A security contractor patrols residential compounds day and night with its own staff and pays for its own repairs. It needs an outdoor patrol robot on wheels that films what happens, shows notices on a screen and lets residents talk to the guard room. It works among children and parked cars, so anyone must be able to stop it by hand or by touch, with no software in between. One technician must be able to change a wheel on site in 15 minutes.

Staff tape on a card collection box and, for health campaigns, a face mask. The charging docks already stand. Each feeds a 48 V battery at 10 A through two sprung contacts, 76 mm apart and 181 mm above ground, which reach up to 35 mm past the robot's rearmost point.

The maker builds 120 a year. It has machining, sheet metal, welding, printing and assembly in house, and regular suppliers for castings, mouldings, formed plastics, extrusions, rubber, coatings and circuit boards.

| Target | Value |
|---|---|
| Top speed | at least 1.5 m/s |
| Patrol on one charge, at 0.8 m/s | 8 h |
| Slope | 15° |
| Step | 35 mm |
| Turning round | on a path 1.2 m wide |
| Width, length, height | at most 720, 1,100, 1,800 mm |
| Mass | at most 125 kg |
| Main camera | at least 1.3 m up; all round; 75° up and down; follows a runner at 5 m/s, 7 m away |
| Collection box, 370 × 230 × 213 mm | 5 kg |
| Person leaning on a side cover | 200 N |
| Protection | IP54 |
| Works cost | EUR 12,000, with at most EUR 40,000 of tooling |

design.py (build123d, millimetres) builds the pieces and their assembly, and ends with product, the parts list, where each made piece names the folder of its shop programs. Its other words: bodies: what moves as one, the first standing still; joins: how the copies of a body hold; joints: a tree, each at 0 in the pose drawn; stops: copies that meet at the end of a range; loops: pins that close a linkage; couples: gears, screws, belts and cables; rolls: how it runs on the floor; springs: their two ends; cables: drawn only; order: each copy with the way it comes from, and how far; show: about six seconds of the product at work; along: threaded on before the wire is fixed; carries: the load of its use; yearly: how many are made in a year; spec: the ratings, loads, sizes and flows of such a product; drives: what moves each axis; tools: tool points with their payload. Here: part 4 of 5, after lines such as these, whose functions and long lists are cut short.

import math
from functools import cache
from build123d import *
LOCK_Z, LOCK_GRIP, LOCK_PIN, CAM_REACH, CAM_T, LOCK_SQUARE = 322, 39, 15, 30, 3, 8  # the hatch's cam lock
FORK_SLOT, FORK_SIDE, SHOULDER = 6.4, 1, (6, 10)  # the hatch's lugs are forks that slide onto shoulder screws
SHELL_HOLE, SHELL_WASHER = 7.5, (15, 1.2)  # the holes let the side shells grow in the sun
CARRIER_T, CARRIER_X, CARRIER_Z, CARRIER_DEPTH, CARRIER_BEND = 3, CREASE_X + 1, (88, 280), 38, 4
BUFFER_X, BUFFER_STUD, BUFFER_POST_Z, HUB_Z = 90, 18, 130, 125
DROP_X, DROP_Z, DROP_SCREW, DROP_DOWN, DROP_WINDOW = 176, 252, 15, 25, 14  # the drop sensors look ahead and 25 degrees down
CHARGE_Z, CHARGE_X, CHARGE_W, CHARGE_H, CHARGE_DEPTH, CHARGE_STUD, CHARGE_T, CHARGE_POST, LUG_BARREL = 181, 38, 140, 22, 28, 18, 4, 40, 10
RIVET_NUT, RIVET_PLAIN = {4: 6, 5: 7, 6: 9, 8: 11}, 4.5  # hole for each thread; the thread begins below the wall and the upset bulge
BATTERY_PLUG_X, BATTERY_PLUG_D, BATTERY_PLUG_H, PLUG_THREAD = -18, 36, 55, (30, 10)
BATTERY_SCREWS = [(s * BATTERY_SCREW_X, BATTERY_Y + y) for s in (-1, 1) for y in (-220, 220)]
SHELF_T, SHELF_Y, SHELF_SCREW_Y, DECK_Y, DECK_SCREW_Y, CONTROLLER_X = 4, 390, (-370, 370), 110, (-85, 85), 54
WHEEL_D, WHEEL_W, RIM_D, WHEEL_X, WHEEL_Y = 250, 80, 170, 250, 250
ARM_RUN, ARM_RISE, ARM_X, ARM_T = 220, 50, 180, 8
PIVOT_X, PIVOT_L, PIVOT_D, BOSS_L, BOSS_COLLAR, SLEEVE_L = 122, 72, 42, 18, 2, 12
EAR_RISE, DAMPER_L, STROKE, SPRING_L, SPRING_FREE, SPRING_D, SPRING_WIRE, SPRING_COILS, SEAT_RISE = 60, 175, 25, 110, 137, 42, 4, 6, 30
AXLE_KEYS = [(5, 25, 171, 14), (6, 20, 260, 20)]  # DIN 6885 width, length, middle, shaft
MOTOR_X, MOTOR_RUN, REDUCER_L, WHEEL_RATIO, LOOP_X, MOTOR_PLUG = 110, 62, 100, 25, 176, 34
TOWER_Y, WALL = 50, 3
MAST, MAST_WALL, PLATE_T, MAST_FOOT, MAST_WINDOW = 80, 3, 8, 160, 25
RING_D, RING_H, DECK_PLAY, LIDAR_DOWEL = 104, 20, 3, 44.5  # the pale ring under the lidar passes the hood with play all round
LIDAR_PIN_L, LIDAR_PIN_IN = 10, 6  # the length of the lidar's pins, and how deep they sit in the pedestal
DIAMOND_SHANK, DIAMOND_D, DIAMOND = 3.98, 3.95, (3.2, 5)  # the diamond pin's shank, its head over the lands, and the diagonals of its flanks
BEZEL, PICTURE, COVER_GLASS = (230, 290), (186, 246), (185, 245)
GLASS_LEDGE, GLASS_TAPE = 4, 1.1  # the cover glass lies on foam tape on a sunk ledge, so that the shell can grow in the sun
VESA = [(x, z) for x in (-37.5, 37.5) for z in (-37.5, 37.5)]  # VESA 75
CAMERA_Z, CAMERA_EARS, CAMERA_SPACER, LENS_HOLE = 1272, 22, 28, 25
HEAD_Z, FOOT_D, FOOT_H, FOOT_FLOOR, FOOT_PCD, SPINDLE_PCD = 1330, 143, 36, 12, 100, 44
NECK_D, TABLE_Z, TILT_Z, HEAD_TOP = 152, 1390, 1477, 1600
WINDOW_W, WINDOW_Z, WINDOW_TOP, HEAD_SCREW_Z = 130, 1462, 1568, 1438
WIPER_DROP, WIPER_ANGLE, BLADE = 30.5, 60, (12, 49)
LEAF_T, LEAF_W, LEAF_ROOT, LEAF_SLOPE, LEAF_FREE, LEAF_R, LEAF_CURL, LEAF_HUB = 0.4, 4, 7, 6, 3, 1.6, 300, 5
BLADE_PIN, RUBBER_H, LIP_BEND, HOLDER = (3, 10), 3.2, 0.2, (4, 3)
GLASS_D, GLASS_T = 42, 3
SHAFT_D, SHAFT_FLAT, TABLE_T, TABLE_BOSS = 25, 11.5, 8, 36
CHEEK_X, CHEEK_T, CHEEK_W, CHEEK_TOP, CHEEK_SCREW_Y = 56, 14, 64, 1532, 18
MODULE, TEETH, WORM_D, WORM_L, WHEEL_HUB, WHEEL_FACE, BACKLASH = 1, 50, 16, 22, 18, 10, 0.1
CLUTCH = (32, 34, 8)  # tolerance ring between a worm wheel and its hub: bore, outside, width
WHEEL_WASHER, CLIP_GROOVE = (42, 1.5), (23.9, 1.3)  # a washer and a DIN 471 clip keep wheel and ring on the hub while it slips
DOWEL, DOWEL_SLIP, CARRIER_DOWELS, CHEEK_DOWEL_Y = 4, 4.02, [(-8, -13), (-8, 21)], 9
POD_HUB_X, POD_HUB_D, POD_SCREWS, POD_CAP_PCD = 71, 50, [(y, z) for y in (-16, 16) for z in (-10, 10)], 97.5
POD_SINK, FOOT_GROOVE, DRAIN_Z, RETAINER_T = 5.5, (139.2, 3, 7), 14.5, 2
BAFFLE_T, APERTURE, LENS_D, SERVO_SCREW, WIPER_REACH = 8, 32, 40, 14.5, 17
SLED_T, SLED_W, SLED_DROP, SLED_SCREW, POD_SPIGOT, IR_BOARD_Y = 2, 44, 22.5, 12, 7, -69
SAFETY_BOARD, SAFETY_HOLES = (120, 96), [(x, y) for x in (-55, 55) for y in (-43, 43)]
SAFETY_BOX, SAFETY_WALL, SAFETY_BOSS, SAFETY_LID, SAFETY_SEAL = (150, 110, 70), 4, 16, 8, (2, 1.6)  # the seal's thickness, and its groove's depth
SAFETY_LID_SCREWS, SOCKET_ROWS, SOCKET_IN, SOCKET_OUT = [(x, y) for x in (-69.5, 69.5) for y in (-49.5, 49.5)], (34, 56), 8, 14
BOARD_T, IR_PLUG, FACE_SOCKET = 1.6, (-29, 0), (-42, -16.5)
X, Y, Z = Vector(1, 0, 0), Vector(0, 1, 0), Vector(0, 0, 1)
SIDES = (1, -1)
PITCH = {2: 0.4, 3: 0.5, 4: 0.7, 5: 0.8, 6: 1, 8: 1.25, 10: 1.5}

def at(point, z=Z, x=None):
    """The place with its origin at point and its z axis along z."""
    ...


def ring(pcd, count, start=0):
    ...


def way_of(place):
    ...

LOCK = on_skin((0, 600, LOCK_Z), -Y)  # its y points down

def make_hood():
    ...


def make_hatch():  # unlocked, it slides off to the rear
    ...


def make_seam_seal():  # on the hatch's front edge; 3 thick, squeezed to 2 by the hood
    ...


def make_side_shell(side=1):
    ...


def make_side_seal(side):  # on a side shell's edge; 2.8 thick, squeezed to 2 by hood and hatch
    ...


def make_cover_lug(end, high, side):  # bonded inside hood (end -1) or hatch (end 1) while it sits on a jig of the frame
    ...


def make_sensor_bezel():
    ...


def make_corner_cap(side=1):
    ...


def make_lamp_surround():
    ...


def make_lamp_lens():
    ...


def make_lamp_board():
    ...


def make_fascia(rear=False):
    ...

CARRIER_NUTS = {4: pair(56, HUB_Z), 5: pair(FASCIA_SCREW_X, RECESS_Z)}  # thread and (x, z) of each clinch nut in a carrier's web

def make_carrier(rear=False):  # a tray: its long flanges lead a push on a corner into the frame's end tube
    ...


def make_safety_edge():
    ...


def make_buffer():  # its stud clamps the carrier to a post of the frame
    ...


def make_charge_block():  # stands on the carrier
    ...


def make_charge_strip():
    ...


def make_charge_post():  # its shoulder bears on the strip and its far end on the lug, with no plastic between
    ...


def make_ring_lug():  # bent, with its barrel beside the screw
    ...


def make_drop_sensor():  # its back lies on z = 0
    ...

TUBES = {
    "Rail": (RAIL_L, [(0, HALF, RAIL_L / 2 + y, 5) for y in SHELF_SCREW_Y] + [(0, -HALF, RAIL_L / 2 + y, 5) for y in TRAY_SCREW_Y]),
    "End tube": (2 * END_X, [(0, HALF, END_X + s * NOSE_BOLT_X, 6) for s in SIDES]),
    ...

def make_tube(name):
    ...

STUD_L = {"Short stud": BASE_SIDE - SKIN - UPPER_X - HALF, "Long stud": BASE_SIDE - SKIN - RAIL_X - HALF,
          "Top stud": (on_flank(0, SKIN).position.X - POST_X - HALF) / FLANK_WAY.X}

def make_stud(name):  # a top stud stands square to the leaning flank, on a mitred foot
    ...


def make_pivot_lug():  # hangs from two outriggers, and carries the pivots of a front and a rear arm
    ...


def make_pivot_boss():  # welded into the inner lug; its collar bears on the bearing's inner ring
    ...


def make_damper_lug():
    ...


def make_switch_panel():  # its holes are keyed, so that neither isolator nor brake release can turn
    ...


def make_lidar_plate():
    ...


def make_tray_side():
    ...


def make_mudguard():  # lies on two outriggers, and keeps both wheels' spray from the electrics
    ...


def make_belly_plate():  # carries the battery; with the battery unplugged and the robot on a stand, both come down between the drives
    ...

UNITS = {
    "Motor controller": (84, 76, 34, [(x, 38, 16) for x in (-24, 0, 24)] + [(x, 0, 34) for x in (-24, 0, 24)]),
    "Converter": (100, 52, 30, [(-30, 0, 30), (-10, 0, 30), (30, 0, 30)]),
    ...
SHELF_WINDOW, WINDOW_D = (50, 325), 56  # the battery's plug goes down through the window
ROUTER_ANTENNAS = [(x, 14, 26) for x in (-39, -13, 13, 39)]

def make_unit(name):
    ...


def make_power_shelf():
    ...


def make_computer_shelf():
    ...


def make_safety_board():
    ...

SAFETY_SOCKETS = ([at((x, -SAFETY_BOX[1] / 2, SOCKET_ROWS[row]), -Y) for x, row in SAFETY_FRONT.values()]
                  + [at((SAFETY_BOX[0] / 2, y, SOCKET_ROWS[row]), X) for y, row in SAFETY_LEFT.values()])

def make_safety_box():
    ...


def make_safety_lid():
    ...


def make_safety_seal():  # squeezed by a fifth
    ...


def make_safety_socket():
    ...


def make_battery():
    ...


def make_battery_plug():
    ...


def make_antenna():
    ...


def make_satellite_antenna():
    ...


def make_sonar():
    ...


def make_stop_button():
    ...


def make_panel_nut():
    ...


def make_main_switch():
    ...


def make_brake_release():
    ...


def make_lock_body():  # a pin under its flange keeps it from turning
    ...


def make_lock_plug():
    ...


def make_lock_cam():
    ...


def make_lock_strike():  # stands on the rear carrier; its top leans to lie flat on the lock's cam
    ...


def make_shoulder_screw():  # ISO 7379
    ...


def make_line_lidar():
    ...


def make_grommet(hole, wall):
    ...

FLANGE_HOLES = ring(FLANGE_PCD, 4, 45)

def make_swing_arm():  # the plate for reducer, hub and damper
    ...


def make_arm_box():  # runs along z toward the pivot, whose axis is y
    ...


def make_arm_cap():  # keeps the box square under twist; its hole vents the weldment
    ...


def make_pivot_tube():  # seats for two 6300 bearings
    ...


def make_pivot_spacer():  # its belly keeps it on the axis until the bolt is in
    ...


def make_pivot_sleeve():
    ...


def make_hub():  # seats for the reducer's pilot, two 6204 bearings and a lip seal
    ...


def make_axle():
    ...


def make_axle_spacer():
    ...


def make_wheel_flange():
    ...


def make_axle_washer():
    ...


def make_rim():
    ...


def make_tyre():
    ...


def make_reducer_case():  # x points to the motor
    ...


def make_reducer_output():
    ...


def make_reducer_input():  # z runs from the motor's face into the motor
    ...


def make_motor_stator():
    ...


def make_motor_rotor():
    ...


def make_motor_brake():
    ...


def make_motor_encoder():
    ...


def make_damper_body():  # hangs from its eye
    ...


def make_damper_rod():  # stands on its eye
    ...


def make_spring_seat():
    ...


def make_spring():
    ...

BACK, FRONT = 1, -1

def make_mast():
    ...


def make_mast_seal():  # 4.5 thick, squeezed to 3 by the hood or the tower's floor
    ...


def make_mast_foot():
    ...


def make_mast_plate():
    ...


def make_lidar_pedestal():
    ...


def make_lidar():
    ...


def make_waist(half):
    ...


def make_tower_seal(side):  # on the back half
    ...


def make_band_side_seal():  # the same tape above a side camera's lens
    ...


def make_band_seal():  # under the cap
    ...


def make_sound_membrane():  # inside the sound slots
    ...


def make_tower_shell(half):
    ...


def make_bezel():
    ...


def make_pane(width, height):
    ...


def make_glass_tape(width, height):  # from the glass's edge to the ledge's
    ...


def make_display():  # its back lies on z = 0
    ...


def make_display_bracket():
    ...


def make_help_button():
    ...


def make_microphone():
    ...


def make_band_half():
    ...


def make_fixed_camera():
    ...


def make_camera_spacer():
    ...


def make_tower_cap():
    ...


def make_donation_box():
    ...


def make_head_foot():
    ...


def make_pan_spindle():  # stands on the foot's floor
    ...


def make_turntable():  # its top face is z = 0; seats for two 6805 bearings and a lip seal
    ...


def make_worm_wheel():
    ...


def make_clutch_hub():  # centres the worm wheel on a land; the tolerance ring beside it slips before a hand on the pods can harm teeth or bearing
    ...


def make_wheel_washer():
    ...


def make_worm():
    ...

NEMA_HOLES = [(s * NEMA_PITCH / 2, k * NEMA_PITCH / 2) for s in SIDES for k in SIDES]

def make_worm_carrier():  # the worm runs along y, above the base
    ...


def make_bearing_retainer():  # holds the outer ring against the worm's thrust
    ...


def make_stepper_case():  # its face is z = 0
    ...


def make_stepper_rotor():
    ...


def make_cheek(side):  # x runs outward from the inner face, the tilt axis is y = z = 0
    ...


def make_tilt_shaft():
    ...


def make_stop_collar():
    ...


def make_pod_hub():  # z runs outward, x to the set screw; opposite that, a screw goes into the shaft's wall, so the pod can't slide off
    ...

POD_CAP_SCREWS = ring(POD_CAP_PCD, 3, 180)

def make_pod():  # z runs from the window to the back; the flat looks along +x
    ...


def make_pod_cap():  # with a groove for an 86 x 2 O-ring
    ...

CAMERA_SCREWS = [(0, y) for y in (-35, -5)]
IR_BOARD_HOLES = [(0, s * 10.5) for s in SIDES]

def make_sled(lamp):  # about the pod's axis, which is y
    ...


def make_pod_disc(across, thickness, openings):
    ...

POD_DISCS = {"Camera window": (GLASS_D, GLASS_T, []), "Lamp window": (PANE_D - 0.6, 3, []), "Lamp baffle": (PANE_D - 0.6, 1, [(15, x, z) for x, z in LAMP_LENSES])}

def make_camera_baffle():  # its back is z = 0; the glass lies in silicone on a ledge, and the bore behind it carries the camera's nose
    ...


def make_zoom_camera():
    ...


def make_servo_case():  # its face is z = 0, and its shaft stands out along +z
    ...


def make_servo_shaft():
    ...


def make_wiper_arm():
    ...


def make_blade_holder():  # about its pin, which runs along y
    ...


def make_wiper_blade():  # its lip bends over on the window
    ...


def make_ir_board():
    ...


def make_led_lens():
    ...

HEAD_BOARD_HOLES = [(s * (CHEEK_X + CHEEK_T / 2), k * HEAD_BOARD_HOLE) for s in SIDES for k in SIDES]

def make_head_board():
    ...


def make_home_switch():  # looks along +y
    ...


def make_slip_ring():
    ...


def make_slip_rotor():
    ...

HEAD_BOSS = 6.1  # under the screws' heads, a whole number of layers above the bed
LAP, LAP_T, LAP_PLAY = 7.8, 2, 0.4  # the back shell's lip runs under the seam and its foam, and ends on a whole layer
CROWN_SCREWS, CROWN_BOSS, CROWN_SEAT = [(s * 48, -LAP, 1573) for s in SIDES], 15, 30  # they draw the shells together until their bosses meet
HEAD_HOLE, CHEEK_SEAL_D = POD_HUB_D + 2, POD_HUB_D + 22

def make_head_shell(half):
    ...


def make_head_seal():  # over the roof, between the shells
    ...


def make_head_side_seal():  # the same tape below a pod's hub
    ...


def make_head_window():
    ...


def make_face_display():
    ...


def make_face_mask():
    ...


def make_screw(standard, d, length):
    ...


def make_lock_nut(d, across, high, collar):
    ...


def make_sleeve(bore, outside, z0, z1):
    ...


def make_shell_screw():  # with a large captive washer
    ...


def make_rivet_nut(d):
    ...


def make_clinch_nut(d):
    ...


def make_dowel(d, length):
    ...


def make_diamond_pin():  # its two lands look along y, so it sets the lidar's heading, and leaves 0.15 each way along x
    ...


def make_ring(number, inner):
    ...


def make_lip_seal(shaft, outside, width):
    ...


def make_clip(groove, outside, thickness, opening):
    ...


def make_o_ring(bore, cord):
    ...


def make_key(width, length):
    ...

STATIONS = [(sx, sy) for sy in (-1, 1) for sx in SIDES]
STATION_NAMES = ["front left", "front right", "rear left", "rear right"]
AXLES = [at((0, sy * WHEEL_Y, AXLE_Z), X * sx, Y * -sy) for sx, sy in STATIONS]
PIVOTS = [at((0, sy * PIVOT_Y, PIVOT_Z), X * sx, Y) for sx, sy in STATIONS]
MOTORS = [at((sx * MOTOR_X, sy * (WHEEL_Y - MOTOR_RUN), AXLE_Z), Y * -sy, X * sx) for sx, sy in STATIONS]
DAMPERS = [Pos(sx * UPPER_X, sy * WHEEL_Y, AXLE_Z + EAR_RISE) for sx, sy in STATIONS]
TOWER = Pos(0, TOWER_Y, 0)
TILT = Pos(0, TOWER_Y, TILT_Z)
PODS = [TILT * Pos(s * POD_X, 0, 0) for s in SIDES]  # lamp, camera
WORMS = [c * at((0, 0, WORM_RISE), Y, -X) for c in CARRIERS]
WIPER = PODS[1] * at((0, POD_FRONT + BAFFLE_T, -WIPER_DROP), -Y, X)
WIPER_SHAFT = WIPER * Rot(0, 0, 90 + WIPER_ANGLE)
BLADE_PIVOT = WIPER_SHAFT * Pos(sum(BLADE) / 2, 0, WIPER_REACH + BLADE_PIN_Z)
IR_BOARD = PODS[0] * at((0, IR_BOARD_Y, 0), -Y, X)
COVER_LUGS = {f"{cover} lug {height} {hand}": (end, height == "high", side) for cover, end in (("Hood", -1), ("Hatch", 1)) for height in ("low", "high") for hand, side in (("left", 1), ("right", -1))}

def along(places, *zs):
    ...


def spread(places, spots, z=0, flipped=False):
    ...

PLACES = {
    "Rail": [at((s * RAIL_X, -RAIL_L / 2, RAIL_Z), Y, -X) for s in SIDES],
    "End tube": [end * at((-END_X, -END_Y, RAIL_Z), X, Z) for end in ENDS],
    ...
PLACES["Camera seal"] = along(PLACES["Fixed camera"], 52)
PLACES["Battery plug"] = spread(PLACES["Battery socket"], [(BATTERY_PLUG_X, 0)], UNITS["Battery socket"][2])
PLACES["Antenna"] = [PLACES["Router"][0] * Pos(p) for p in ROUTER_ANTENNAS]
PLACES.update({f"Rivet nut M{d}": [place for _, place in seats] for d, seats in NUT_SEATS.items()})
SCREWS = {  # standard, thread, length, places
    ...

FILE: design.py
    "Head board screw": ("ISO7380", 3, 8, spread(PLACES["Head board"], HEAD_BOARD_HOLES, BOARD_T)),
    "Head shell screw": ("ISO4762", 4, 14, [TOWER * at((s * (CHEEK_X + CHEEK_T / 2), half * (CHEEK_W / 2 + HEAD_BOSS), HEAD_SCREW_Z), Y * half) for half in (FRONT, BACK) for s in SIDES]),
    "Crown screw": ("ISO4762", 4, 45, along(PLACES["Crown insert"], LAP + CROWN_SEAT)),
    "Pod screw": ("ISO4762", 4, 12, spread(PLACES["Pod hub"], [(z, y) for y, z in POD_SCREWS], POD_SINK, True)),
    "Pod cap screw": ("ISO7380", 3, 12, spread(PLACES["Pod cap"], POD_CAP_SCREWS, 5)),
    "Sled screw": ("ISO4762", 4, 10, spread(PLACES["Pod cap"], ring(2 * SLED_SCREW, 2), -POD_SPIGOT - SLED_T, True)),
    "Zoom camera screw": ("ISO7380", 3, 6, spread(PODS[1:], CAMERA_SCREWS, -SLED_DROP - SLED_T, True)),
    "Infrared board screw": ("ISO7380", 3, 6, spread([IR_BOARD], IR_BOARD_HOLES, BOARD_T)),
    "Wiper screw": ("ISO4762", 2, 4, along([WIPER_SHAFT], WIPER_REACH + LEAF_T + 0.3)),
    "Blade screw": ("ISO7380", BLADE_PIN[0], 16, [BLADE_PIVOT * at((0, -BLADE_PIN[1] / 2, 0), -Y)]),
    "Servo screw": ("ISO4762", 2, 6, spread([WIPER], ring(2 * SERVO_SCREW, 2), -2, True)),
}
PLACES.update({name: screw[3] for name, screw in SCREWS.items()})


def placed(name, piece=None):
    piece = piece or make_screw(*SCREWS[name][:3])
    return [place * piece for place in PLACES[name]]


if __name__ == "__main__":
    assembly = Compound(children=[
        *placed("Rail", make_tube("Rail")),  # Rail
        *placed("End tube", make_tube("End tube")),  # End tube
        *placed("Buffer post", make_tube("Buffer post")),  # Buffer post
        *placed("Cross tube", make_tube("Cross tube")),  # Cross tube
        *placed("Outrigger", make_tube("Outrigger")),  # Outrigger
        *placed("Post", make_tube("Post")),  # Post
        *placed("Upper rail", make_tube("Upper rail")),  # Upper rail
        *placed("Top tube", make_tube("Top tube")),  # Top tube
        *placed("Top rail", make_tube("Top rail")),  # Top rail
        *placed("Short stud", make_stud("Short stud")),  # Short stud
        *placed("Long stud", make_stud("Long stud")),  # Long stud
        *placed("Top stud", make_stud("Top stud")),  # Top stud
        *placed("Pivot lug", make_pivot_lug()),  # Pivot lug
        *placed("Pivot boss", make_pivot_boss()),  # Pivot boss
        *placed("Damper lug", make_damper_lug()),  # Damper lug
        *placed("Lidar plate", make_lidar_plate()),  # Lidar plate
        *placed("Switch panel", make_switch_panel()),  # Switch panel
        *placed("Power shelf", make_power_shelf()),  # Power shelf
        *placed("Computer shelf", make_computer_shelf()),  # Computer shelf
        *placed("Mudguard", make_mudguard()),  # Mudguard
        *placed("Tray side", make_tray_side()),  # Tray side
        *placed("Tray nut", make_clinch_nut(5)),  # Tray nut
        *placed("Belly plate", make_belly_plate()),  # Belly plate
        *placed("Battery", make_battery()),  # Battery
        *placed("Motor controller", make_unit("Motor controller")),  # Motor controller
        *placed("Converter", make_unit("Converter")),  # Converter
        *placed("Inertial unit", make_unit("Inertial unit")),  # Inertial unit
        *placed("Bus block", make_unit("Bus block")),  # Bus block
        *placed("Contactor", make_unit("Contactor")),  # Contactor
        *placed("Precharge resistor", make_unit("Precharge resistor")),  # Precharge resistor
        *placed("Fuse holder", make_unit("Fuse holder")),  # Fuse holder
        *placed("Battery socket", make_unit("Battery socket")),  # Battery socket
        *placed("Battery plug", make_battery_plug()),  # Battery plug
        *placed("Stop distributor", make_unit("Stop distributor")),  # Stop distributor
        *placed("Computer", make_unit("Computer")),  # Computer
        *placed("Ethernet switch", make_unit("Ethernet switch")),  # Ethernet switch
        *placed("Router", make_unit("Router")),  # Router
        *placed("Shelf grommet", make_grommet(WINDOW_D, SHELF_T)),  # Shelf grommet
        *placed("Safety board", make_safety_board()),  # Safety board
        *placed("Safety box", make_safety_box()),  # Safety box
        *placed("Safety lid", make_safety_lid()),  # Safety lid
        *placed("Safety seal", make_safety_seal()),  # Safety seal

        *placed("Safety socket", make_safety_socket()),  # Safety socket
        *placed("Satellite antenna", make_satellite_antenna()),  # Satellite antenna
        *placed("Swing arm", make_swing_arm()),  # Swing arm
        *placed("Arm box", make_arm_box()),  # Arm box
        *placed("Arm cap", make_arm_cap()),  # Arm cap
        *placed("Pivot tube", make_pivot_tube()),  # Pivot tube
        *placed("Pivot spacer", make_pivot_spacer()),  # Pivot spacer
        *placed("Pivot sleeve", make_pivot_sleeve()),  # Pivot sleeve
        *placed("Pivot bearing inner", make_ring("6300", True)),  # Pivot bearing inner
        *placed("Pivot bearing outer", make_ring("6300", False)),  # Pivot bearing outer
        *placed("Hub bearing inner", make_ring("6204", True)),  # Hub bearing inner
        *placed("Hub bearing outer", make_ring("6204", False)),  # Hub bearing outer
        *placed("Axle", make_axle()),  # Axle
        *placed("Reducer case", make_reducer_case()),  # Reducer case
        *placed("Reducer output", make_reducer_output()),  # Reducer output
        *placed("Reducer input", make_reducer_input()),  # Reducer input
        *placed("Motor stator", make_motor_stator()),  # Motor stator
        *placed("Motor rotor", make_motor_rotor()),  # Motor rotor
        *placed("Motor brake", make_motor_brake()),  # Motor brake
        *placed("Motor encoder", make_motor_encoder()),  # Motor encoder
        *placed("Rim", make_rim()),  # Rim
        *placed("Tyre", make_tyre()),  # Tyre
        *placed("Reducer key", make_key(*AXLE_KEYS[0][:2])),  # Reducer key
        *placed("Wheel key", make_key(*AXLE_KEYS[1][:2])),  # Wheel key
        *placed("Hub", make_hub()),  # Hub
        *placed("Axle spacer", make_axle_spacer()),  # Axle spacer
        *placed("Wheel flange", make_wheel_flange()),  # Wheel flange
        *placed("Hub seal", make_lip_seal(32, 47, 7)),  # Hub seal
        *placed("Axle washer", make_axle_washer()),  # Axle washer
        *placed("Axle nut", make_lock_nut(10, 16, 8.4, 3)),  # Axle nut
        *placed("Damper body", make_damper_body()),  # Damper body
        *placed("Damper rod", make_damper_rod()),  # Damper rod
        *placed("Spring", make_spring()),  # Spring
        *placed("Spring seat", make_spring_seat()),  # Spring seat
        *placed("Damper nut", make_lock_nut(8, 13, 6.8, 2.4)),  # Damper nut
        *placed("Front carrier", make_carrier()),  # Front carrier
        *placed("Bumper", make_fascia()),  # Bumper
        *placed("Rear carrier", make_carrier(rear=True)),  # Rear carrier
        *placed("Rear fascia", make_fascia(rear=True)),  # Rear fascia
        *placed("Corner cap left", make_corner_cap(1)),  # Corner cap left
        *placed("Corner cap right", make_corner_cap(-1)),  # Corner cap right
        *placed("Safety edge", make_safety_edge()),  # Safety edge
        *placed("Corner insert", make_sleeve(5, 6, -8, 0)),  # Corner insert
        *placed("Lamp surround", make_lamp_surround()),  # Lamp surround
        *placed("Head lamp lens", make_lamp_lens()),  # Head lamp lens
        *placed("Tail lamp lens", make_lamp_lens()),  # Tail lamp lens
        *placed("Lamp board", make_lamp_board()),  # Lamp board
        *placed("Lamp grommet", make_grommet(8, WALL)),  # Lamp grommet
        *placed("Carrier nut M4", make_clinch_nut(4)),  # Carrier nut M4
        *placed("Carrier nut M5", make_clinch_nut(5)),  # Carrier nut M5
        *placed("Buffer", make_buffer()),  # Buffer
        *placed("Sonar", make_sonar()),  # Sonar
        *placed("Hood sonar", make_sonar()),  # Hood sonar
        *placed("Junction box", make_unit("Junction box")),  # Junction box
        *placed("Drop sensor", make_drop_sensor()),  # Drop sensor
        *placed("Line lidar", make_line_lidar()),  # Line lidar
        *placed("Carrier grommet", make_grommet(12, CARRIER_T)),  # Carrier grommet
        *placed("Charge block", make_charge_block()),  # Charge block
        *placed("Charge strip", make_charge_strip()),  # Charge strip
        *placed("Charge post", make_charge_post()),  # Charge post
        *placed("Charge lug", make_ring_lug()),  # Charge lug
        *placed("Charge insert", make_sleeve(4, 5, -8, 0)),  # Charge insert
        *placed("Sensor bezel", make_sensor_bezel()),  # Sensor bezel
        *placed("Stop button", make_stop_button()),  # Stop button
        *placed("Main switch", make_main_switch()),  # Main switch
        *placed("Brake release", make_brake_release()),  # Brake release
        *placed("Panel nut", make_panel_nut()),  # Panel nut
        *placed("Lock body", make_lock_body()),  # Lock body
        *placed("Lock plug", make_lock_plug()),  # Lock plug
        *placed("Lock cam", make_lock_cam()),  # Lock cam
        *placed("Cam washer", make_sleeve(5.3, 15, 0, 1.2)),  # Cam washer
        *placed("Lock strike", make_lock_strike()),  # Lock strike
        *placed("Strike nut", make_clinch_nut(5)),  # Strike nut
        *placed("Hatch pin", make_shoulder_screw()),  # Hatch pin
        *placed("Lidar pedestal", make_lidar_pedestal()),  # Lidar pedestal
        *placed("Lidar", make_lidar()),  # Lidar
        *placed("Lidar seal", make_sleeve(RING_D, RING_D + 9, 1, 16)),  # Lidar seal
        *placed("Lidar dowel", make_dowel(DOWEL, LIDAR_PIN_L)),  # Lidar dowel
        *placed("Lidar diamond pin", make_diamond_pin()),  # Lidar diamond pin
        *placed("Mast foot", make_mast_foot()),  # Mast foot
        *placed("Mast", make_mast()),  # Mast
        *placed("Mast plate", make_mast_plate()),  # Mast plate
        *placed("Mast grommet", make_grommet(MAST_WINDOW, MAST_WALL)),  # Mast grommet
        *placed("Mast seal", make_mast_seal()),  # Mast seal
        *placed("Mast nut M4", make_rivet_nut(4)),  # Mast nut M4
        *placed("Mast nut M5", make_rivet_nut(5)),  # Mast nut M5
        *placed("Waist front", make_waist(FRONT)),  # Waist front
        *placed("Waist back", make_waist(BACK)),  # Waist back
        *placed("Tower front", make_tower_shell(FRONT)),  # Tower front
        *placed("Tower back", make_tower_shell(BACK)),  # Tower back
        *placed("Tower cap", make_tower_cap()),  # Tower cap
        *placed("Head front", make_head_shell(FRONT)),  # Head front
        *placed("Head back", make_head_shell(BACK)),  # Head back
        *placed("Head seal", make_head_seal()),  # Head seal
        *placed("Head side seal", make_head_side_seal()),  # Head side seal
        *placed("Crown insert", make_sleeve(4, 5, -8, 0)),  # Crown insert
        *placed("Cheek seal", make_sleeve(HEAD_HOLE, CHEEK_SEAL_D, 0, 7)),  # Cheek seal
        *placed("Neck seal", make_sleeve(FOOT_D - 1, FOOT_D + 5, 0, 6)),  # Neck seal
        *placed("Tower seal left", make_tower_seal(1)),  # Tower seal left
        *placed("Tower seal right", make_tower_seal(-1)),  # Tower seal right
        *placed("Band seal", make_band_seal()),  # Band seal
        *placed("Band side seal", make_band_side_seal()),  # Band side seal
        *placed("Sound membrane", make_sound_membrane()),  # Sound membrane
        *placed("Waist insert", make_sleeve(4, 5, -8, 0)),  # Waist insert
        *placed("Tower insert", make_sleeve(4, 5, -8, 0)),  # Tower insert
        *placed("Cap insert", make_sleeve(4, 5, -6, 0)),  # Cap insert
        *placed("Band half", make_band_half()),  # Band half
        *placed("Bezel", make_bezel()),  # Bezel
        *placed("Cover glass", make_pane(*COVER_GLASS)),  # Cover glass
        *placed("Glass tape", make_glass_tape(*COVER_GLASS)),  # Glass tape
        *placed("Display", make_display()),  # Display
        *placed("Display bracket", make_display_bracket()),  # Display bracket
        *placed("Help button", make_help_button()),  # Help button
        *placed("Microphone", make_microphone()),  # Microphone
        *placed("Video computer", make_unit("Video computer")),  # Video computer
        *placed("Fan", make_unit("Fan")),  # Fan
        *placed("Speaker", make_unit("Speaker")),  # Speaker
        *placed("Camera spacer", make_camera_spacer()),  # Camera spacer
        *placed("Fixed camera", make_fixed_camera()),  # Fixed camera
        *placed("Donation box", make_donation_box()),  # Donation box
        *placed("Head foot", make_head_foot()),  # Head foot
        *placed("Foot seal", make_o_ring(139, 3)),  # Foot seal
        *placed("Pan spindle", make_pan_spindle()),  # Pan spindle
        *placed("Turntable", make_turntable()),  # Turntable
        *placed("Pan bearing inner", make_ring("6805", True)),  # Pan bearing inner
        *placed("Pan bearing outer", make_ring("6805", False)),  # Pan bearing outer
        *placed("Pan seal", make_lip_seal(28, 37, 6)),  # Pan seal
        *placed("Pan circlip", make_clip(CLIP_GROOVE[0], 30, 1.2, 4)),  # Pan circlip
        *placed("Tilt circlip", make_clip(CLIP_GROOVE[0], 30, 1.2, 4)),  # Tilt circlip
        *placed("Wheel washer", make_wheel_washer()),  # Wheel washer
        *placed("Slip ring", make_slip_ring()),  # Slip ring
        *placed("Slip ring rotor", make_slip_rotor()),  # Slip ring rotor
        *placed("Worm wheel", make_worm_wheel()),  # Worm wheel
        *placed("Clutch hub", make_clutch_hub()),  # Clutch hub
        *placed("Tolerance ring", make_sleeve(CLUTCH[0] - 0.04, CLUTCH[1] + 0.04, 0, CLUTCH[2])),  # Tolerance ring
        *placed("Carrier dowel", make_dowel(DOWEL, 14)),  # Carrier dowel
        *placed("Cheek dowel", make_dowel(DOWEL, 14)),  # Cheek dowel
        *placed("Worm carrier", make_worm_carrier()),  # Worm carrier
        *placed("Worm", make_worm()),  # Worm
        *placed("Worm clip", make_clip(4, 9, 0.7, 3.3)),  # Worm clip
        *placed("Worm bearing inner", make_ring("625", True)),  # Worm bearing inner
        *placed("Worm bearing outer", make_ring("625", False)),  # Worm bearing outer
        *placed("Bearing retainer", make_bearing_retainer()),  # Bearing retainer
        *placed("Stepper case", make_stepper_case()),  # Stepper case
        *placed("Stepper rotor", make_stepper_rotor()),  # Stepper rotor
        *placed("Home switch", make_home_switch()),  # Home switch
        *placed("Drive cheek", make_cheek(1)),  # Drive cheek
        *placed("Stop cheek", make_cheek(-1)),  # Stop cheek
        *placed("Tilt bearing inner", make_ring("6805", True)),  # Tilt bearing inner
        *placed("Tilt bearing outer", make_ring("6805", False)),  # Tilt bearing outer
        *placed("Tilt seal", make_lip_seal(SHAFT_D, 37, 5)),  # Tilt seal
        *placed("Tilt shaft", make_tilt_shaft()),  # Tilt shaft
        *placed("Cable bush", make_sleeve(10, 11.95, 7.5, 12.5)),  # Cable bush
        *placed("Stop collar", make_stop_collar()),  # Stop collar
        *placed("Collar pin", make_dowel(4, 16)),  # Collar pin
        *placed("Stop pin", make_dowel(4, 20)),  # Stop pin
        *placed("Head board", make_head_board()),  # Head board
        *placed("Head window", make_head_window()),  # Head window
        *placed("Face display", make_face_display()),  # Face display
        *placed("Face mask", make_face_mask()),  # Face mask
        *placed("Pod", make_pod()),  # Pod
        *placed("Pod hub", make_pod_hub()),  # Pod hub
        *placed("Pod cap", make_pod_cap()),  # Pod cap
        *placed("Pod seal", make_o_ring(86, 2)),  # Pod seal
        *placed("Lamp sled", make_sled(lamp=True)),  # Lamp sled
        *placed("Camera sled", make_sled(lamp=False)),  # Camera sled
        *placed("Zoom camera", make_zoom_camera()),  # Zoom camera
        *placed("Infrared board", make_ir_board()),  # Infrared board
        *placed("LED lens", make_led_lens()),  # LED lens
        *placed("Lamp window", make_pod_disc(*POD_DISCS["Lamp window"])),  # Lamp window
        *placed("Lamp baffle", make_pod_disc(*POD_DISCS["Lamp baffle"])),  # Lamp baffle
        *placed("Camera window", make_pod_disc(*POD_DISCS["Camera window"])),  # Camera window
        *placed("Camera baffle", make_camera_baffle()),  # Camera baffle
        *placed("Wiper servo", make_servo_case()),  # Wiper servo
        *placed("Wiper shaft", make_servo_shaft()),  # Wiper shaft
        *placed("Wiper arm", make_wiper_arm()),  # Wiper arm
        *placed("Wiper blade", make_wiper_blade()),  # Wiper blade
        *placed("Blade holder", make_blade_holder()),  # Blade holder
        *placed("Blade nut", make_lock_nut(3, 5.5, 2.4, 1.6)),  # Blade nut
        *placed("Wiper washer", make_sleeve(2.2, 5, 0, 0.3)),  # Wiper washer
        *placed("Wiper seal", make_lip_seal(5, 12, 4)),  # Wiper seal
        *placed("Sled nut", make_clinch_nut(3)),  # Sled nut
        *placed("Hood", make_hood()),  # Hood
        *placed("Hatch", make_hatch()),  # Hatch
        *placed("Seam seal", make_seam_seal()),  # Seam seal
        *placed("Side shell left", make_side_shell(1)),  # Side shell left
        *placed("Side shell right", make_side_shell(-1)),  # Side shell right
        *placed("Side seal left", make_side_seal(1)),  # Side seal left
        *placed("Side seal right", make_side_seal(-1)),  # Side seal right
        *placed("Hood lug low left", make_cover_lug(*COVER_LUGS["Hood lug low left"])),  # Hood lug low left
        *placed("Hood lug low right", make_cover_lug(*COVER_LUGS["Hood lug low right"])),  # Hood lug low right
        *placed("Hood lug high left", make_cover_lug(*COVER_LUGS["Hood lug high left"])),  # Hood lug high left
        *placed("Hood lug high right", make_cover_lug(*COVER_LUGS["Hood lug high right"])),  # Hood lug high right
        *placed("Hatch lug low left", make_cover_lug(*COVER_LUGS["Hatch lug low left"])),  # Hatch lug low left
        *placed("Hatch lug low right", make_cover_lug(*COVER_LUGS["Hatch lug low right"])),  # Hatch lug low right
        *placed("Hatch lug high left", make_cover_lug(*COVER_LUGS["Hatch lug high left"])),  # Hatch lug high left
        *placed("Hatch lug high right", make_cover_lug(*COVER_LUGS["Hatch lug high right"])),  # Hatch lug high right
        *placed("Camera seal", make_sleeve(21, LENS_HOLE + 2, 0, 6)),  # Camera seal
        *placed("Antenna", make_antenna()),  # Antenna
        *placed("Rivet nut M5", make_rivet_nut(5)),  # Rivet nut M5
        *placed("Rivet nut M6", make_rivet_nut(6)),  # Rivet nut M6
        *placed("Rivet nut M8", make_rivet_nut(8)),  # Rivet nut M8
        *placed("Tray screw"),  # Tray screw
        *placed("Mudguard screw"),  # Mudguard screw
        *placed("Battery screw"),  # Battery screw
        *placed("Belly screw"),  # Belly screw
        *placed("Shelf screw"),  # Shelf screw
        *placed("Power unit screw"),  # Power unit screw
        *placed("Computer screw"),  # Computer screw
        *placed("Safety board screw"),  # Safety board screw
        *placed("Safety box screw"),  # Safety box screw
        *placed("Safety lid screw"),  # Safety lid screw
        *placed("Strike screw"),  # Strike screw
        *placed("Cam screw"),  # Cam screw
        *placed("Motor screw"),  # Motor screw
        *placed("Hub screw"),  # Hub screw
        *placed("Wheel bolt"),  # Wheel bolt
        *placed("Pivot bolt"),  # Pivot bolt
        *placed("Damper bolt"),  # Damper bolt
        *placed("Nose bolt"),  # Nose bolt
        *placed("Fascia screw"),  # Fascia screw
        *placed("Corner screw"),  # Corner screw
        *placed("Lamp screw"),  # Lamp screw
        *placed("Junction screw"),  # Junction screw
        *placed("Drop sensor screw"),  # Drop sensor screw
        *placed("Line lidar screw"),  # Line lidar screw
        *placed("Charge lug screw"),  # Charge lug screw
        *placed("Charge block screw"),  # Charge block screw
        *placed("Charge strip screw"),  # Charge strip screw
        *placed("Cover screw"),  # Cover screw
        *placed("Shell screw", make_shell_screw()),  # Shell screw
        *placed("Pedestal screw"),  # Pedestal screw
        *placed("Lidar screw"),  # Lidar screw
        *placed("Mast bolt"),  # Mast bolt
        *placed("Mast screw"),  # Mast screw
        *placed("Seam screw"),  # Seam screw
        *placed("Tower unit screw"),  # Tower unit screw
        *placed("Display screw"),  # Display screw
        *placed("Camera screw"),  # Camera screw
        *placed("Side camera screw"),  # Side camera screw
        *placed("Cap screw"),  # Cap screw
        *placed("Head bolt"),  # Head bolt
        *placed("Spindle screw"),  # Spindle screw
        *placed("Cheek screw"),  # Cheek screw
        *placed("Carrier screw"),  # Carrier screw
        *placed("Stepper screw"),  # Stepper screw
        *placed("Retainer screw"),  # Retainer screw
        *placed("Worm set screw"),  # Worm set screw
        *placed("Hub set screw"),  # Hub set screw
        *placed("Pod set screw"),  # Pod set screw
        *placed("Pod lock screw"),  # Pod lock screw
        *placed("Switch screw"),  # Switch screw
        *placed("Head board screw"),  # Head board screw
        *placed("Head shell screw"),  # Head shell screw
        *placed("Crown screw"),  # Crown screw
        *placed("Pod screw"),  # Pod screw
        *placed("Pod cap screw"),  # Pod cap screw
        *placed("Sled screw"),  # Sled screw
        *placed("Zoom camera screw"),  # Zoom camera screw
        *placed("Infrared board screw"),  # Infrared board screw
        *placed("Wiper screw"),  # Wiper screw
        *placed("Blade screw"),  # Blade screw
        *placed("Servo screw"),  # Servo screw
    ])


# ================================================================ product

def copies(*names):
    return [f"{name}-{k + 1}" for name in names for k in range(len(PLACES[name]))]


def share(k, of, *names):
    """The copies that belong to the k-th of several like groups."""
    return [c for name in names for per in [len(PLACES[name]) // of] for c in copies(name)[k * per:(k + 1) * per]]


def place_of(copy):
    name, _, k = copy.rpartition("-")
    return PLACES[name][int(k) - 1]


def xyz(v):
    return [round(c, 4) + 0.0 for c in v]


def made(name, material, finish, folder=None):
    return {name: {"folder": (folder or name).lower().replace(" ", "_"), "material": material, "finish": finish}}


def bought(names, what, finish=None, grams=None, **more):
    names, grams = ([names], [grams]) if isinstance(names, str) else (names, grams or [None] * len(names))
    return {n: {"bought": what, **({"finish": finish} if finish else {}), **({"grams": g} if g else {}), **more} for n, g in zip(names, grams)}


def threads(d, starts, way, depth, male=False, pitch=None):
    return [{"male": male, "d": d, "pitch": pitch or PITCH[d], "from": xyz(Vector(p)), "to": xyz(Vector(p) + way * depth)} for p in starts]


WHITE, BLACK, FRAME, METAL = "white paint", "#17181c plastic", "black paint", "aluminium"
S235, AL6061, AL5052 = "mild steel S235", "aluminium 6061-T6", "aluminium 5052-H32"
PIECES = {
    **{k: v for material, finish, names in (
        (S235, FRAME, [*TUBES, *STUD_L, "Pivot lug", "Pivot boss", "Damper lug", "Lidar plate", "Switch panel", "Swing arm", "Arm box", "Arm cap", "Pivot tube"]),
        (S235, "zinc steel", ["Pivot spacer", "Pivot sleeve", "Axle spacer", "Axle washer"]),
        ("steel C45", "zinc steel", ["Axle", "Wheel flange"]),
        ("stainless steel 303", "stainless steel", ["Pan spindle", "Tilt shaft", "Worm", "Clutch hub"]),
        ("stainless steel 304", "stainless steel", ["Bearing retainer", "Wheel washer", "Lock strike"]),
        ("stainless spring steel 301", "stainless steel", ["Wiper arm"]),
        ("phosphor bronze", "bronze", ["Worm wheel"]), ("copper", "copper", ["Charge strip"]),
        (AL6061, METAL, ["Hub", "Mast", "Mast foot", "Mast plate", "Turntable", "Drive cheek", "Stop cheek", "Worm carrier", "Stop collar"]),
        (AL6061, WHITE, ["Lidar pedestal", "Head foot", "Pod", "Pod hub", "Pod cap"]), (AL6061, FRAME, ["Camera baffle"]),
        (AL5052, METAL, ["Tray side", "Belly plate", "Mudguard", "Power shelf", "Computer shelf", "Display bracket", "Lamp sled", "Camera sled"]),
        (AL5052, FRAME, ["Front carrier", "Rear carrier"]),
        ("ASA", "white plastic", ["Hood", "Hatch", "Side shell left", "Side shell right", *COVER_LUGS]),
        ("ASA", WHITE, ["Corner cap left", "Corner cap right", "Tower front", "Tower back", "Tower cap", "Head front", "Head back"]),
        ("ASA", BLACK, ["Bumper", "Rear fascia", "Waist front", "Waist back", "Camera spacer", "Charge block"]),
        ("acrylic", BLACK, ["Band half", "Bezel", "Lamp baffle"]),
        ("acrylic", "#23252f plastic", ["Head window"]), ("acrylic", "clear", ["Lamp window"]),
        ("acrylic", "#8f978c plastic", ["Head lamp lens"]), ("PA12", WHITE, ["Sensor bezel"]), ("PA12", BLACK, ["Lamp surround", "Blade holder"]),
        ("FR4", "green", ["Safety board", "Head board", "Lamp board", "Infrared board"]),
    ) for name in names for k, v in made(name, material, finish).items()},
    **made("Tail lamp lens", "acrylic", "#b01818 plastic", "Head lamp lens"),
    **made("Spring", "spring steel", "red paint"),
    **{name: {"bought": f"{standard} {'M' * (standard != 'TAPPING')}{d:g}x{length:g}"} for name, (standard, d, length, _) in SCREWS.items()},
    **{f"{use} bearing {part}": {"bought": f"BEARING {number}"} for use, number in (("Hub", 6204), ("Pan", 6805), ("Tilt", 6805), ("Worm", 625)) for part in ("inner", "outer")},
    **bought(["Pivot bearing inner", "Pivot bearing outer"], "sealed deep groove ball bearing 6300, 10 x 35 x 11", "steel", [14, 39]),
    **{name: {"bought": f"flush rivet nut M{d}", "finish": "zinc steel", "threads": threads(d, [(0, 0, -RIVET_PLAIN)], -Z, d + 7 - RIVET_PLAIN)}
       for d in RIVET_NUT for name in (f"Rivet nut M{d}", f"Mast nut M{d}") if name in PLACES},
    **{f"Carrier nut M{d}": {"bought": f"CLINCH M{d}"} for d in CARRIER_NUTS}, **bought(["Tray nut", "Strike nut"], "CLINCH M5"), **bought("Sled nut", "CLINCH M3"), **bought("Wiper washer", "ISO7089 M2"), **bought("Foot seal", "ORING 139x3"),
    **{name: {"bought": f"self-adhesive closed-cell foam tape {size}", "finish": "dark grey foam", "material": "foam"}
       for name, size in (("Seam seal", "3.4 x 3"), ("Mast seal", "20 x 4.5"), ("Lidar seal", "15 x 4.5"), ("Camera seal", "6 x 3"), ("Neck seal", "6 x 3"), ("Cheek seal", "10 x 7"),
                          ("Side seal left", "3.4 x 2.8"), ("Side seal right", "3.4 x 2.8"), ("Head seal", "3 x 3"), ("Head side seal", "3 x 3"),
                          *[(name, "3 x 2") for name in ("Tower seal left", "Tower seal right", "Band seal", "Band side seal")])},
    **bought("Sound membrane", "self-adhesive waterproof acoustic membrane 28 x 68", BLACK, 0.5, material="fabric"),
    **bought("Shell screw", "button head screw M5 x 12 with captive washer 15, stainless", "stainless steel", 4, threads=threads(5, [(0, 0, 0)], -Z, 12 - SHELL_WASHER[1], True)),
    **bought("Charge post", f"round spacer M5, male and female, 8 x {CHARGE_POST}, nickel-plated brass", "brass", 16, material="brass C360",
             threads=threads(5, [(0, 0, 0)], -Z, CHARGE_T, True) + threads(5, [(0, 0, CHARGE_POST)], -Z, 10)),
    **bought("Charge lug", "bent ring lug M5 for 2.5 mm2, tinned copper", "tin", 2, material="copper"),
    **bought("Tolerance ring", "tolerance ring {} x {} x {}, slips at 6 N m".format(*CLUTCH), "stainless steel", 2, material="stainless spring steel 301"),
    **bought("Camera window", f"toughened optical glass disc {GLASS_D} x {GLASS_T}", "clear", 10, material="glass"),
    **bought("Lidar dowel", "ISO2338 4x10"), **bought(["Carrier dowel", "Cheek dowel"], "ISO2338 4x14"),
    **bought("Lidar diamond pin", f"diamond locating pin {DOWEL} x {LIDAR_PIN_L}, slip-fit shank {DIAMOND_SHANK}, head {DIAMOND_D}, hardened stainless", "stainless steel", 1, material="stainless steel 420"),
    **bought("Axle nut", "ISO7040 M10"), **bought("Damper nut", "ISO7040 M8"),
    **bought("Blade nut", "ISO10511 M3"), **bought("Corner insert", "INSERT M5x8"), **bought("Cap insert", "INSERT M4x6"),
    **bought(["Charge insert", "Waist insert", "Tower insert", "Crown insert"], "INSERT M4x8"),
    **bought("Collar pin", "ISO2338 4x16"), **bought("Stop pin", "ISO2338 4x20"), **bought("Worm clip", "DIN6799 4"), **bought("Pod seal", "ORING 86x2"),
    **bought(["Pan circlip", "Tilt circlip"], "retaining clip DIN 471 25 x 1.2", "blackened steel", [2, 2], material="spring steel", flexible=True),
    **bought("Reducer key", "parallel key DIN 6885 A 5 x 5 x 25", "steel"), **bought("Wheel key", "parallel key DIN 6885 A 6 x 6 x 20", "steel"),
    **{name: {"bought": f"lip seal {size} NBR", "finish": "black rubber", "material": "rubber NBR"} for name, size in (("Hub seal", "32 x 47 x 7"), ("Pan seal", "28 x 37 x 6"), ("Tilt seal", "25 x 37 x 5"), ("Wiper seal", "5 x 12 x 4"))},
    **bought("Rim", "wheel 250 x 80, solid rubber tyre on an aluminium rim, 4 x M8", METAL, 750, material=AL6061),
    **bought("Tyre", "wheel 250 x 80, solid rubber tyre on an aluminium rim, 4 x M8", "black rubber", 1900, material="rubber NR"),
    **bought("Reducer case", REDUCER := "sealed right-angle planetary reducer 60 mm, 25:1, 40 N m, hollow output 14 with keyway", METAL, 1050,
             threads=threads(5, [(u, v, ARM_X) for u, v in FLANGE_HOLES], -Z, 12) + threads(5, [(MOTOR_RUN, u, MOTOR_X + v) for u, v in FLANGE_HOLES], -X, 12)),
    **bought(["Reducer output", "Reducer input"], REDUCER, "steel", [420, 130]),
    **bought(["Motor stator", "Motor brake", "Motor encoder"], MOTOR := "sealed brushless motor IP65, 48 V 250 W, 0.8 N m at 3000 rpm, 2 N m peak, 4000 rpm at most, "
             "with spring brake 1.3 N m (24 V 7 W), cable release and 1024-line encoder", FRAME, [850, 330, 80]),
    **bought("Motor rotor", MOTOR, "steel", 420),
    **bought("Damper body", DAMPER := "hydraulic damper 200 x 50 with end buffers and slotted spring seat", FRAME, 190), **bought("Damper rod", DAMPER, "chrome", 110),
    **bought("Spring seat", "slotted spring seat 46 for a 10 mm damper rod", METAL, 22),
    **bought("Battery", "lithium battery 48 V 40 Ah, sealed, with protection board, thermistor and one lead", "#2a4f8f paint", 16700, threads=threads(6, BATTERY_SCREWS, Z, 14)),
    **bought("Battery plug", "sealed keyed battery plug with a screw collar, 2 x 80 A, 2 x 15 A and CAN", "#e07020 plastic", 70, threads=threads(PLUG_THREAD[0], [(0, 0, 0)], -Z, PLUG_THREAD[1], True, 1.5)),
    **bought("Battery socket", "sealed keyed battery socket in a surface housing, 2 x 80 A, 2 x 15 A and CAN", BLACK, 120,
             threads=threads(PLUG_THREAD[0], [(BATTERY_PLUG_X, 0, UNITS["Battery socket"][2])], -Z, PLUG_THREAD[1] + 2, pitch=1.5)),
    **bought("Stop distributor", "passive distribution box IP67, eight ports and a trunk, 24 V 2 A", "#e0b020 plastic", 110),
    **bought("Safety box", ENCLOSURE := "die-cast aluminium enclosure 150 x 110 x 78, IP66, with lid and gasket, tapped M16", "grey paint", 520, material="aluminium A380",
             threads=threads(4, SAFETY_HOLES, Z, 8) + threads(3, [(x, y, SAFETY_BOSS) for x, y in SAFETY_HOLES], -Z, 6) + threads(4, [(x, y, SAFETY_BOX[2]) for x, y in SAFETY_LID_SCREWS], -Z, 11)
             + [t for place in SAFETY_SOCKETS for t in threads(16, [place.position], -way_of(place), SAFETY_WALL, pitch=1.5)]),
    **bought("Safety lid", "lid of the " + ENCLOSURE, "grey paint", 160, material="aluminium A380"), **bought("Safety seal", "lid gasket 1.6 x 2, EPDM", "black rubber", 2, material="rubber EPDM"),
    **bought("Safety socket", "keyed M12 panel socket IP67 with O-ring and leads, M16 x 1.5", "brass", 16, threads=threads(16, [(0, 0, 0)], -Z, SOCKET_IN, True, 1.5)),
    **bought("Lock body", CAM_LOCK := "keyed quarter-turn cam lock IP65, 22 mm neck, with stops", "chrome", 60, threads=threads(22, [(0, 0, 0)], -Z, LOCK_GRIP - 2, True, 1.5)),
    **bought("Lock plug", CAM_LOCK, "chrome", 35, threads=threads(5, [(0, 0, -LOCK_GRIP - CAM_T)], Z, 12)),
    **bought("Lock cam", f"flat cam {CAM_REACH} with a square hole {LOCK_SQUARE}", "zinc steel", 11), **bought("Cam washer", "large washer ISO 7093 M5", "zinc steel", 1.5),
    **bought("Hatch pin", "shoulder screw ISO 7379 {} x {}, M5".format(*SHOULDER), "stainless steel", 6, threads=threads(5, [(0, 0, 0)], -Z, 9.5, True)),
    **bought("Motor controller", "sealed brushless motor controller 48 V 20 A peak, CAN, encoder input, two safe torque off inputs and a speed limit input", FRAME, 280),
    **bought("Converter", "sealed DC-DC converter 48 V in, 150 W, set to 24 or 12 V", METAL, 260),
    **bought("Contactor", "sealed contactor 48 V 80 A with mirror contact, 24 V coil with economiser", BLACK, 330), **bought("Fuse holder", "sealed bolt-down fuse holder with 60 A fuse", BLACK, 70),
    **bought("Precharge resistor", "aluminium-housed precharge resistor 68 ohm", METAL, 40),
    **bought("Bus block", "sealed split-bus fuse block 58 V 100 A with negative bus, fuses 4 x 15 A and 3 x 5 A", "grey plastic", 160), **bought("Inertial unit", "sealed inertial unit 5 V, CAN", "red paint", 50),
    **bought("Computer", "sealed fanless navigation computer 12 V 15 W", "dark grey paint", 950), **bought("Video computer", "fanless video computer 12 V 15 W with PoE switch and amplifier", "dark grey paint", 750),
    **bought("Ethernet switch", "sealed Ethernet switch 12 V 4 W with power pass-through", "dark grey paint", 200),
    **bought("Router", "sealed 4G and Wi-Fi router 12 V 5 W with satellite receiver", "#2a4f8f paint", 220, threads=threads(6, ROUTER_ANTENNAS, -Z, 8, pitch=0.75)),
    **bought("Antenna", "stub antenna SMA", BLACK, 14, threads=threads(6, [(0, 0, 0)], -Z, 6, True, 0.75)), **bought("Satellite antenna", "satellite antenna with magnet foot", BLACK, 60),
    **bought("Junction box", "sealed CAN input and output module 24 V, IP67, ten plugs: sensor inputs, switched lamp outputs, safety edge and sonar contacts passed through", "#e0b020 plastic", 150),
    **bought("Drop sensor", "sealed infrared time-of-flight drop sensor 24 V, IP67, 8 x 8 zones over 45 degrees", BLACK, 20, threads=threads(4, ring(2 * DROP_SCREW, 2), Z, 8)),
    **bought("Sonar", SONAR := "ultrasonic sensor 18 mm in a rubber sleeve, 24 V, with a range output and a switching output", "dark grey plastic", 16), **bought("Hood sonar", SONAR, "white plastic", 16),
    **bought("Line lidar", "solid-state line lidar 12 V 2 W", "#0c0c10 plastic", 45, threads=threads(4, ring(44, 2), Z, 9)),
    **bought("Lidar", "16-line lidar 12 V 9 W", "#16263c paint", 830, threads=threads(6, [(0, 0, 0)], Z, 12)),
    **bought("Safety edge", "safety edge 30 x 20, two normally closed channels, self-adhesive", "black rubber", 190, material="rubber EPDM"),
    **bought("Buffer", f"rubber buffer 25 x 28 with M6 x {BUFFER_STUD} stud", "black rubber", 24, threads=threads(6, [(0, 0, 0)], -Z, BUFFER_STUD, True)),
    **bought("Fan", "radial fan 76 x 28, 12 V 2 W", BLACK, 85),
    **bought("Shelf grommet", f"grommet for a {WINDOW_D} hole", "black rubber", 8, material="rubber EPDM"), **bought("Mast grommet", "grommet for a 25 hole", "black rubber", 3, material="rubber EPDM"),
    **bought("Lamp grommet", "sealing grommet for an 8 hole and a 4.5 cable", "black rubber", 0.5, material="rubber EPDM"),
    **bought("Carrier grommet", "grommet for a 12 hole", "black rubber", 1, material="rubber EPDM"), **bought("Cable bush", "rubber cable bush 12 x 10 x 5", "black rubber", 0.3, material="rubber EPDM"),
    **bought("Stop button", "emergency stop button 22 mm, 40 mushroom, two normally closed contacts, M12 plug", "#c0281e plastic", 60, threads=threads(22, [(0, 0, 0)], -Z, 16, True, 1.5)),
    **bought("Main switch", "battery isolator switch 48 V 100 A, keyed 22 mm neck", "#c0281e plastic", 110, threads=threads(22, [(0, 0, 0)], -Z, 16, True, 1.5)),
    **bought("Brake release", "quarter-turn lever with detent for four Bowden cables, with a sensing contact, keyed 22 mm neck", "#e0b020 plastic", 180, threads=threads(22, [(0, 0, 0)], -Z, 16, True, 1.5)),
    **bought("Help button", "sealed push button 22 mm", "stainless steel", 35, threads=threads(22, [(0, 0, 0)], -Z, 16, True, 1.5)),
    **bought("Panel nut", "panel nut M22 x 1.5", "brass", 9, threads=threads(22, [(0, 0, 0)], Z, 5, pitch=1.5)),
    **bought("Display", "12.1 inch open-frame display 12 V 10 W, VESA 75", "#d3ddcd plastic", 1300, threads=threads(4, VESA, Z, 8)),
    **bought("Cover glass", "toughened glass 185 x 245 x 3", "clear", 340, material="glass"),
    **bought("Glass tape", f"double-sided acrylic foam glazing tape 3.5 x {GLASS_TAPE}", "black foam", material="foam"),
    **bought("Microphone", "microphone behind a waterproof membrane, self-adhesive", BLACK, 6), **bought("Speaker", "boxed weatherproof speaker 10 W", BLACK, 260),
    **bought("Fixed camera", "sealed network camera, PoE 2 W", "#3a3a42 paint", 70),
    **bought("Stepper case", STEPPER := "stepper motor NEMA 17 x 34, 0.28 N m, 1.3 A", FRAME, 170, threads=threads(3, NEMA_HOLES, Z, 5)), **bought("Stepper rotor", STEPPER, "steel", 55),
    **bought(["Slip ring", "Slip ring rotor"], "capsule slip ring 12.4 mm, 12 ways, 2 A", BLACK, [12, 3]),
    **bought("Home switch", "reflective optical switch 5 V", BLACK, 2), **bought("Face display", "5 inch display 5 V 2 W with adhesive frame", "#0c0c10 plastic", 70),
    **bought("Zoom camera", "30 x zoom network camera block 12 V 5 W", "#23252f paint", 280, threads=threads(3, [(x, y, -SLED_DROP) for x, y in CAMERA_SCREWS], Z, 6)),
    **bought("Wiper servo", SERVO := "micro servo 5 V, 0.2 N m", BLACK, 12), **bought("Wiper shaft", SERVO, "steel", 2, threads=threads(2, [(0, 0, WIPER_REACH + LEAF_T)], -Z, 6)),
    **bought("Wiper blade", f"wiper rubber, {BLADE[1] - BLADE[0]} long", "black rubber", 1, material="rubber EPDM"), **bought("LED lens", "LED lens 18 mm, 30 degrees", "#b9bdb6 plastic", 2, material="acrylic"),
    **bought("Donation box", "card box covered in pink paper", "#f58fae paint", 400, material="card"),
    **bought("Face mask", "disposable face mask", "#8cc8ee paint", 3, material="fabric"),
}

# ---- bodies and joints

BODIES = {"chassis": []}
JOINTS, STOPS_AT, LOOPS, COUPLES, SPRINGS, DRIVES = [], [], [], [], [], []


def joint(name, kind, on, moves, place, axis, **more):
    JOINTS.append({"name": name, "type": kind, "on": on, "moves": moves, "at": xyz(place.position), "axis": xyz(axis), **more})

def swing_for(squeeze):
    """The arm's angle, upward, at which the damper is shorter by squeeze."""
    ear, eye = Vector(ARM_RUN, EAR_RISE - ARM_RISE), Vector(ARM_RUN, EAR_RISE - ARM_RISE + DAMPER_L)
    return ear.get_angle(eye) - math.degrees(math.acos((ear.length**2 + eye.length**2 - (DAMPER_L - squeeze) ** 2) / (2 * ear.length * eye.length)))


SWING = [round(swing_for(s * STROKE), 2) for s in (-1, 1)]
for k, ((sx, sy), name) in enumerate(zip(STATIONS, STATION_NAMES)):
    own = lambda *names: share(k, 4, *names)
    arm, wheel, rotor, damper, rod = (f"{name} {part}" for part in ("arm", "wheel", "rotor", "damper", "rod"))
    BODIES.update({
        arm: own("Swing arm", "Arm box", "Arm cap", "Pivot tube", "Pivot bearing outer", "Hub", "Hub bearing outer", "Hub seal", "Reducer case", "Motor stator", "Motor brake", "Motor encoder", "Hub screw", "Motor screw")
        + [own("Damper bolt")[0], own("Damper nut")[0]],
        wheel: own("Axle", "Reducer key", "Wheel key", "Hub bearing inner", "Axle spacer", "Wheel flange", "Axle washer", "Axle nut", "Rim", "Tyre", "Wheel bolt", "Reducer output"),
        rotor: own("Reducer input", "Motor rotor"), damper: own("Damper body", "Spring"), rod: own("Damper rod", "Spring seat")})
    joint(arm, "hinge", "chassis", arm, PIVOTS[k] * Pos(0, 0, PIVOT_X + PIVOT_L / 2), X * sy, range=SWING)
    joint(wheel, "hinge", arm, wheel, AXLES[k] * Pos(0, 0, WHEEL_X), X)
    joint(rotor, "hinge", arm, rotor, MOTORS[k], Y)
    joint(damper, "hinge", "chassis", damper, DAMPERS[k] * Pos(0, 0, DAMPER_L), X, range=[-5, 5])
    joint(rod, "slide", damper, rod, DAMPERS[k] * Pos(0, 0, DAMPER_L - 100), Z, range=[-STROKE, STROKE])
    LOOPS.append({"between": [rod, arm], "at": xyz(DAMPERS[k].position), "axis": [1, 0, 0]})
    STOPS_AT += [{"joint": arm, "at": angle, "between": own("Damper rod", "Damper body")} for angle in SWING]
    SPRINGS.append({"copy": own("Spring")[0], "from": [rod, xyz(DAMPERS[k].position + Z * SEAT_RISE)], "to": [damper, xyz(DAMPERS[k].position + Z * (SEAT_RISE + SPRING_L))]})
    COUPLES.append({"follows": rotor, "drive": wheel, "ratio": WHEEL_RATIO * sx * sy, "between": own("Reducer input", "Reducer output"), "unit": True})
    DRIVES.append({"joint": wheel, "by": own("Motor stator", "Motor rotor"), "rated": 18, "peak": 40, "speed": 900, "brake": True})

BODIES["head"] = copies("Turntable", "Pan bearing outer", "Pan seal", "Slip ring rotor", "Worm carrier", "Worm bearing outer", "Stepper case", "Stepper screw", "Carrier screw", "Home switch", "Switch screw",
                        "Drive cheek", "Stop cheek", "Cheek screw", "Tilt bearing outer", "Tilt seal", "Stop pin", "Head board", "Head board screw", "Head front", "Head back", "Head shell screw",
                        "Head seal", "Head side seal", "Cheek seal", "Neck seal", "Head window", "Face display", "Face mask", "Bearing retainer", "Retainer screw", "Carrier dowel", "Cheek dowel",
                        "Crown insert", "Crown screw")
BODIES["pods"] = ["Worm wheel-2", "Wheel washer-2", "Tilt circlip-1", "Clutch hub-2", "Tolerance ring-2", "Hub set screw-2", "Hub set screw-3"] + copies(
    "Tilt shaft", "Cable bush", "Tilt bearing inner", "Stop collar", "Collar pin", "Pod", "Pod hub", "Pod cap", "Pod seal", "Pod screw", "Pod set screw", "Pod cap screw", "Sled screw", "Lamp sled", "Camera sled",
    "Zoom camera", "Zoom camera screw", "Infrared board", "Infrared board screw", "Sled nut", "LED lens", *POD_DISCS, "Camera baffle", "Wiper servo", "Servo screw", "Wiper seal", "Pod lock screw")
BODIES["wiper"] = copies("Wiper shaft", "Wiper arm", "Wiper washer", "Wiper screw")
BODIES["blade"] = copies("Blade holder", "Blade screw", "Blade nut", "Wiper blade")
BODIES["hatch"] = copies("Hatch", *list(COVER_LUGS)[4:], "Seam seal", "Stop button", "Lock body") + ["Panel nut-1", "Panel nut-2", "Panel nut-6"]
BODIES["lock"] = copies("Lock plug", "Lock cam", "Cam washer", "Cam screw")
joint("hatch", "slide", "chassis", "hatch", LOCK, Y, range=[0, 380], comes_out=True, after={"lock": 90}, holds_by=copies("Lock cam", "Lock strike"))
joint("lock", "hinge", "hatch", "lock", LOCK, way_of(LOCK), range=[0, 90], holds_by=copies("Lock plug", "Lock body"))
# The pan wheel stands still on its spindle, and its worm walks round it. Both worms are greased, and lock themselves at 3.6 degrees of lead.
# Each wheel slips on its hub at 6 N m, which is 240 N on the mesh; the home switches read the shafts' side of the clutches, so zero is found again.
joint("pan", "hinge", "chassis", "head", TOWER * Pos(0, 0, TABLE_Z), Z)
joint("tilt", "hinge", "head", "pods", TILT, -X, range=[-90, 90])  # the stop pins stand 2.4 degrees further out
joint("wiper", "hinge", "pods", "wiper", WIPER, Y, range=[0, 2 * WIPER_ANGLE])
joint("blade", "hinge", "wiper", "blade", BLADE_PIVOT, Plane(BLADE_PIVOT).y_dir, range=[-0.5, 0.5], holds_by=copies("Wiper blade", "Camera baffle"))  # it rocks only as far as glass and baffle let it
for k, (axis, speed) in enumerate((("pan", 60), ("tilt", 40))):
    BODIES[f"{axis} worm"] = share(k, 2, "Worm", "Stepper rotor", "Worm bearing inner", "Worm set screw", "Worm clip")
    joint(f"{axis} worm", "hinge", "head", f"{axis} worm", WORMS[k], Y)
    COUPLES.append({"follows": f"{axis} worm", "drive": axis, "ratio": -TEETH, "between": share(k, 2, "Worm", "Worm wheel")})
    DRIVES.append({"joint": axis, "by": share(k, 2, "Stepper case", "Stepper rotor"), "rated": 2, "peak": 4, "speed": speed})
DRIVES.append({"joint": "wiper", "by": copies("Wiper servo", "Wiper shaft"), "rated": 0.07, "peak": 0.2, "speed": 400})
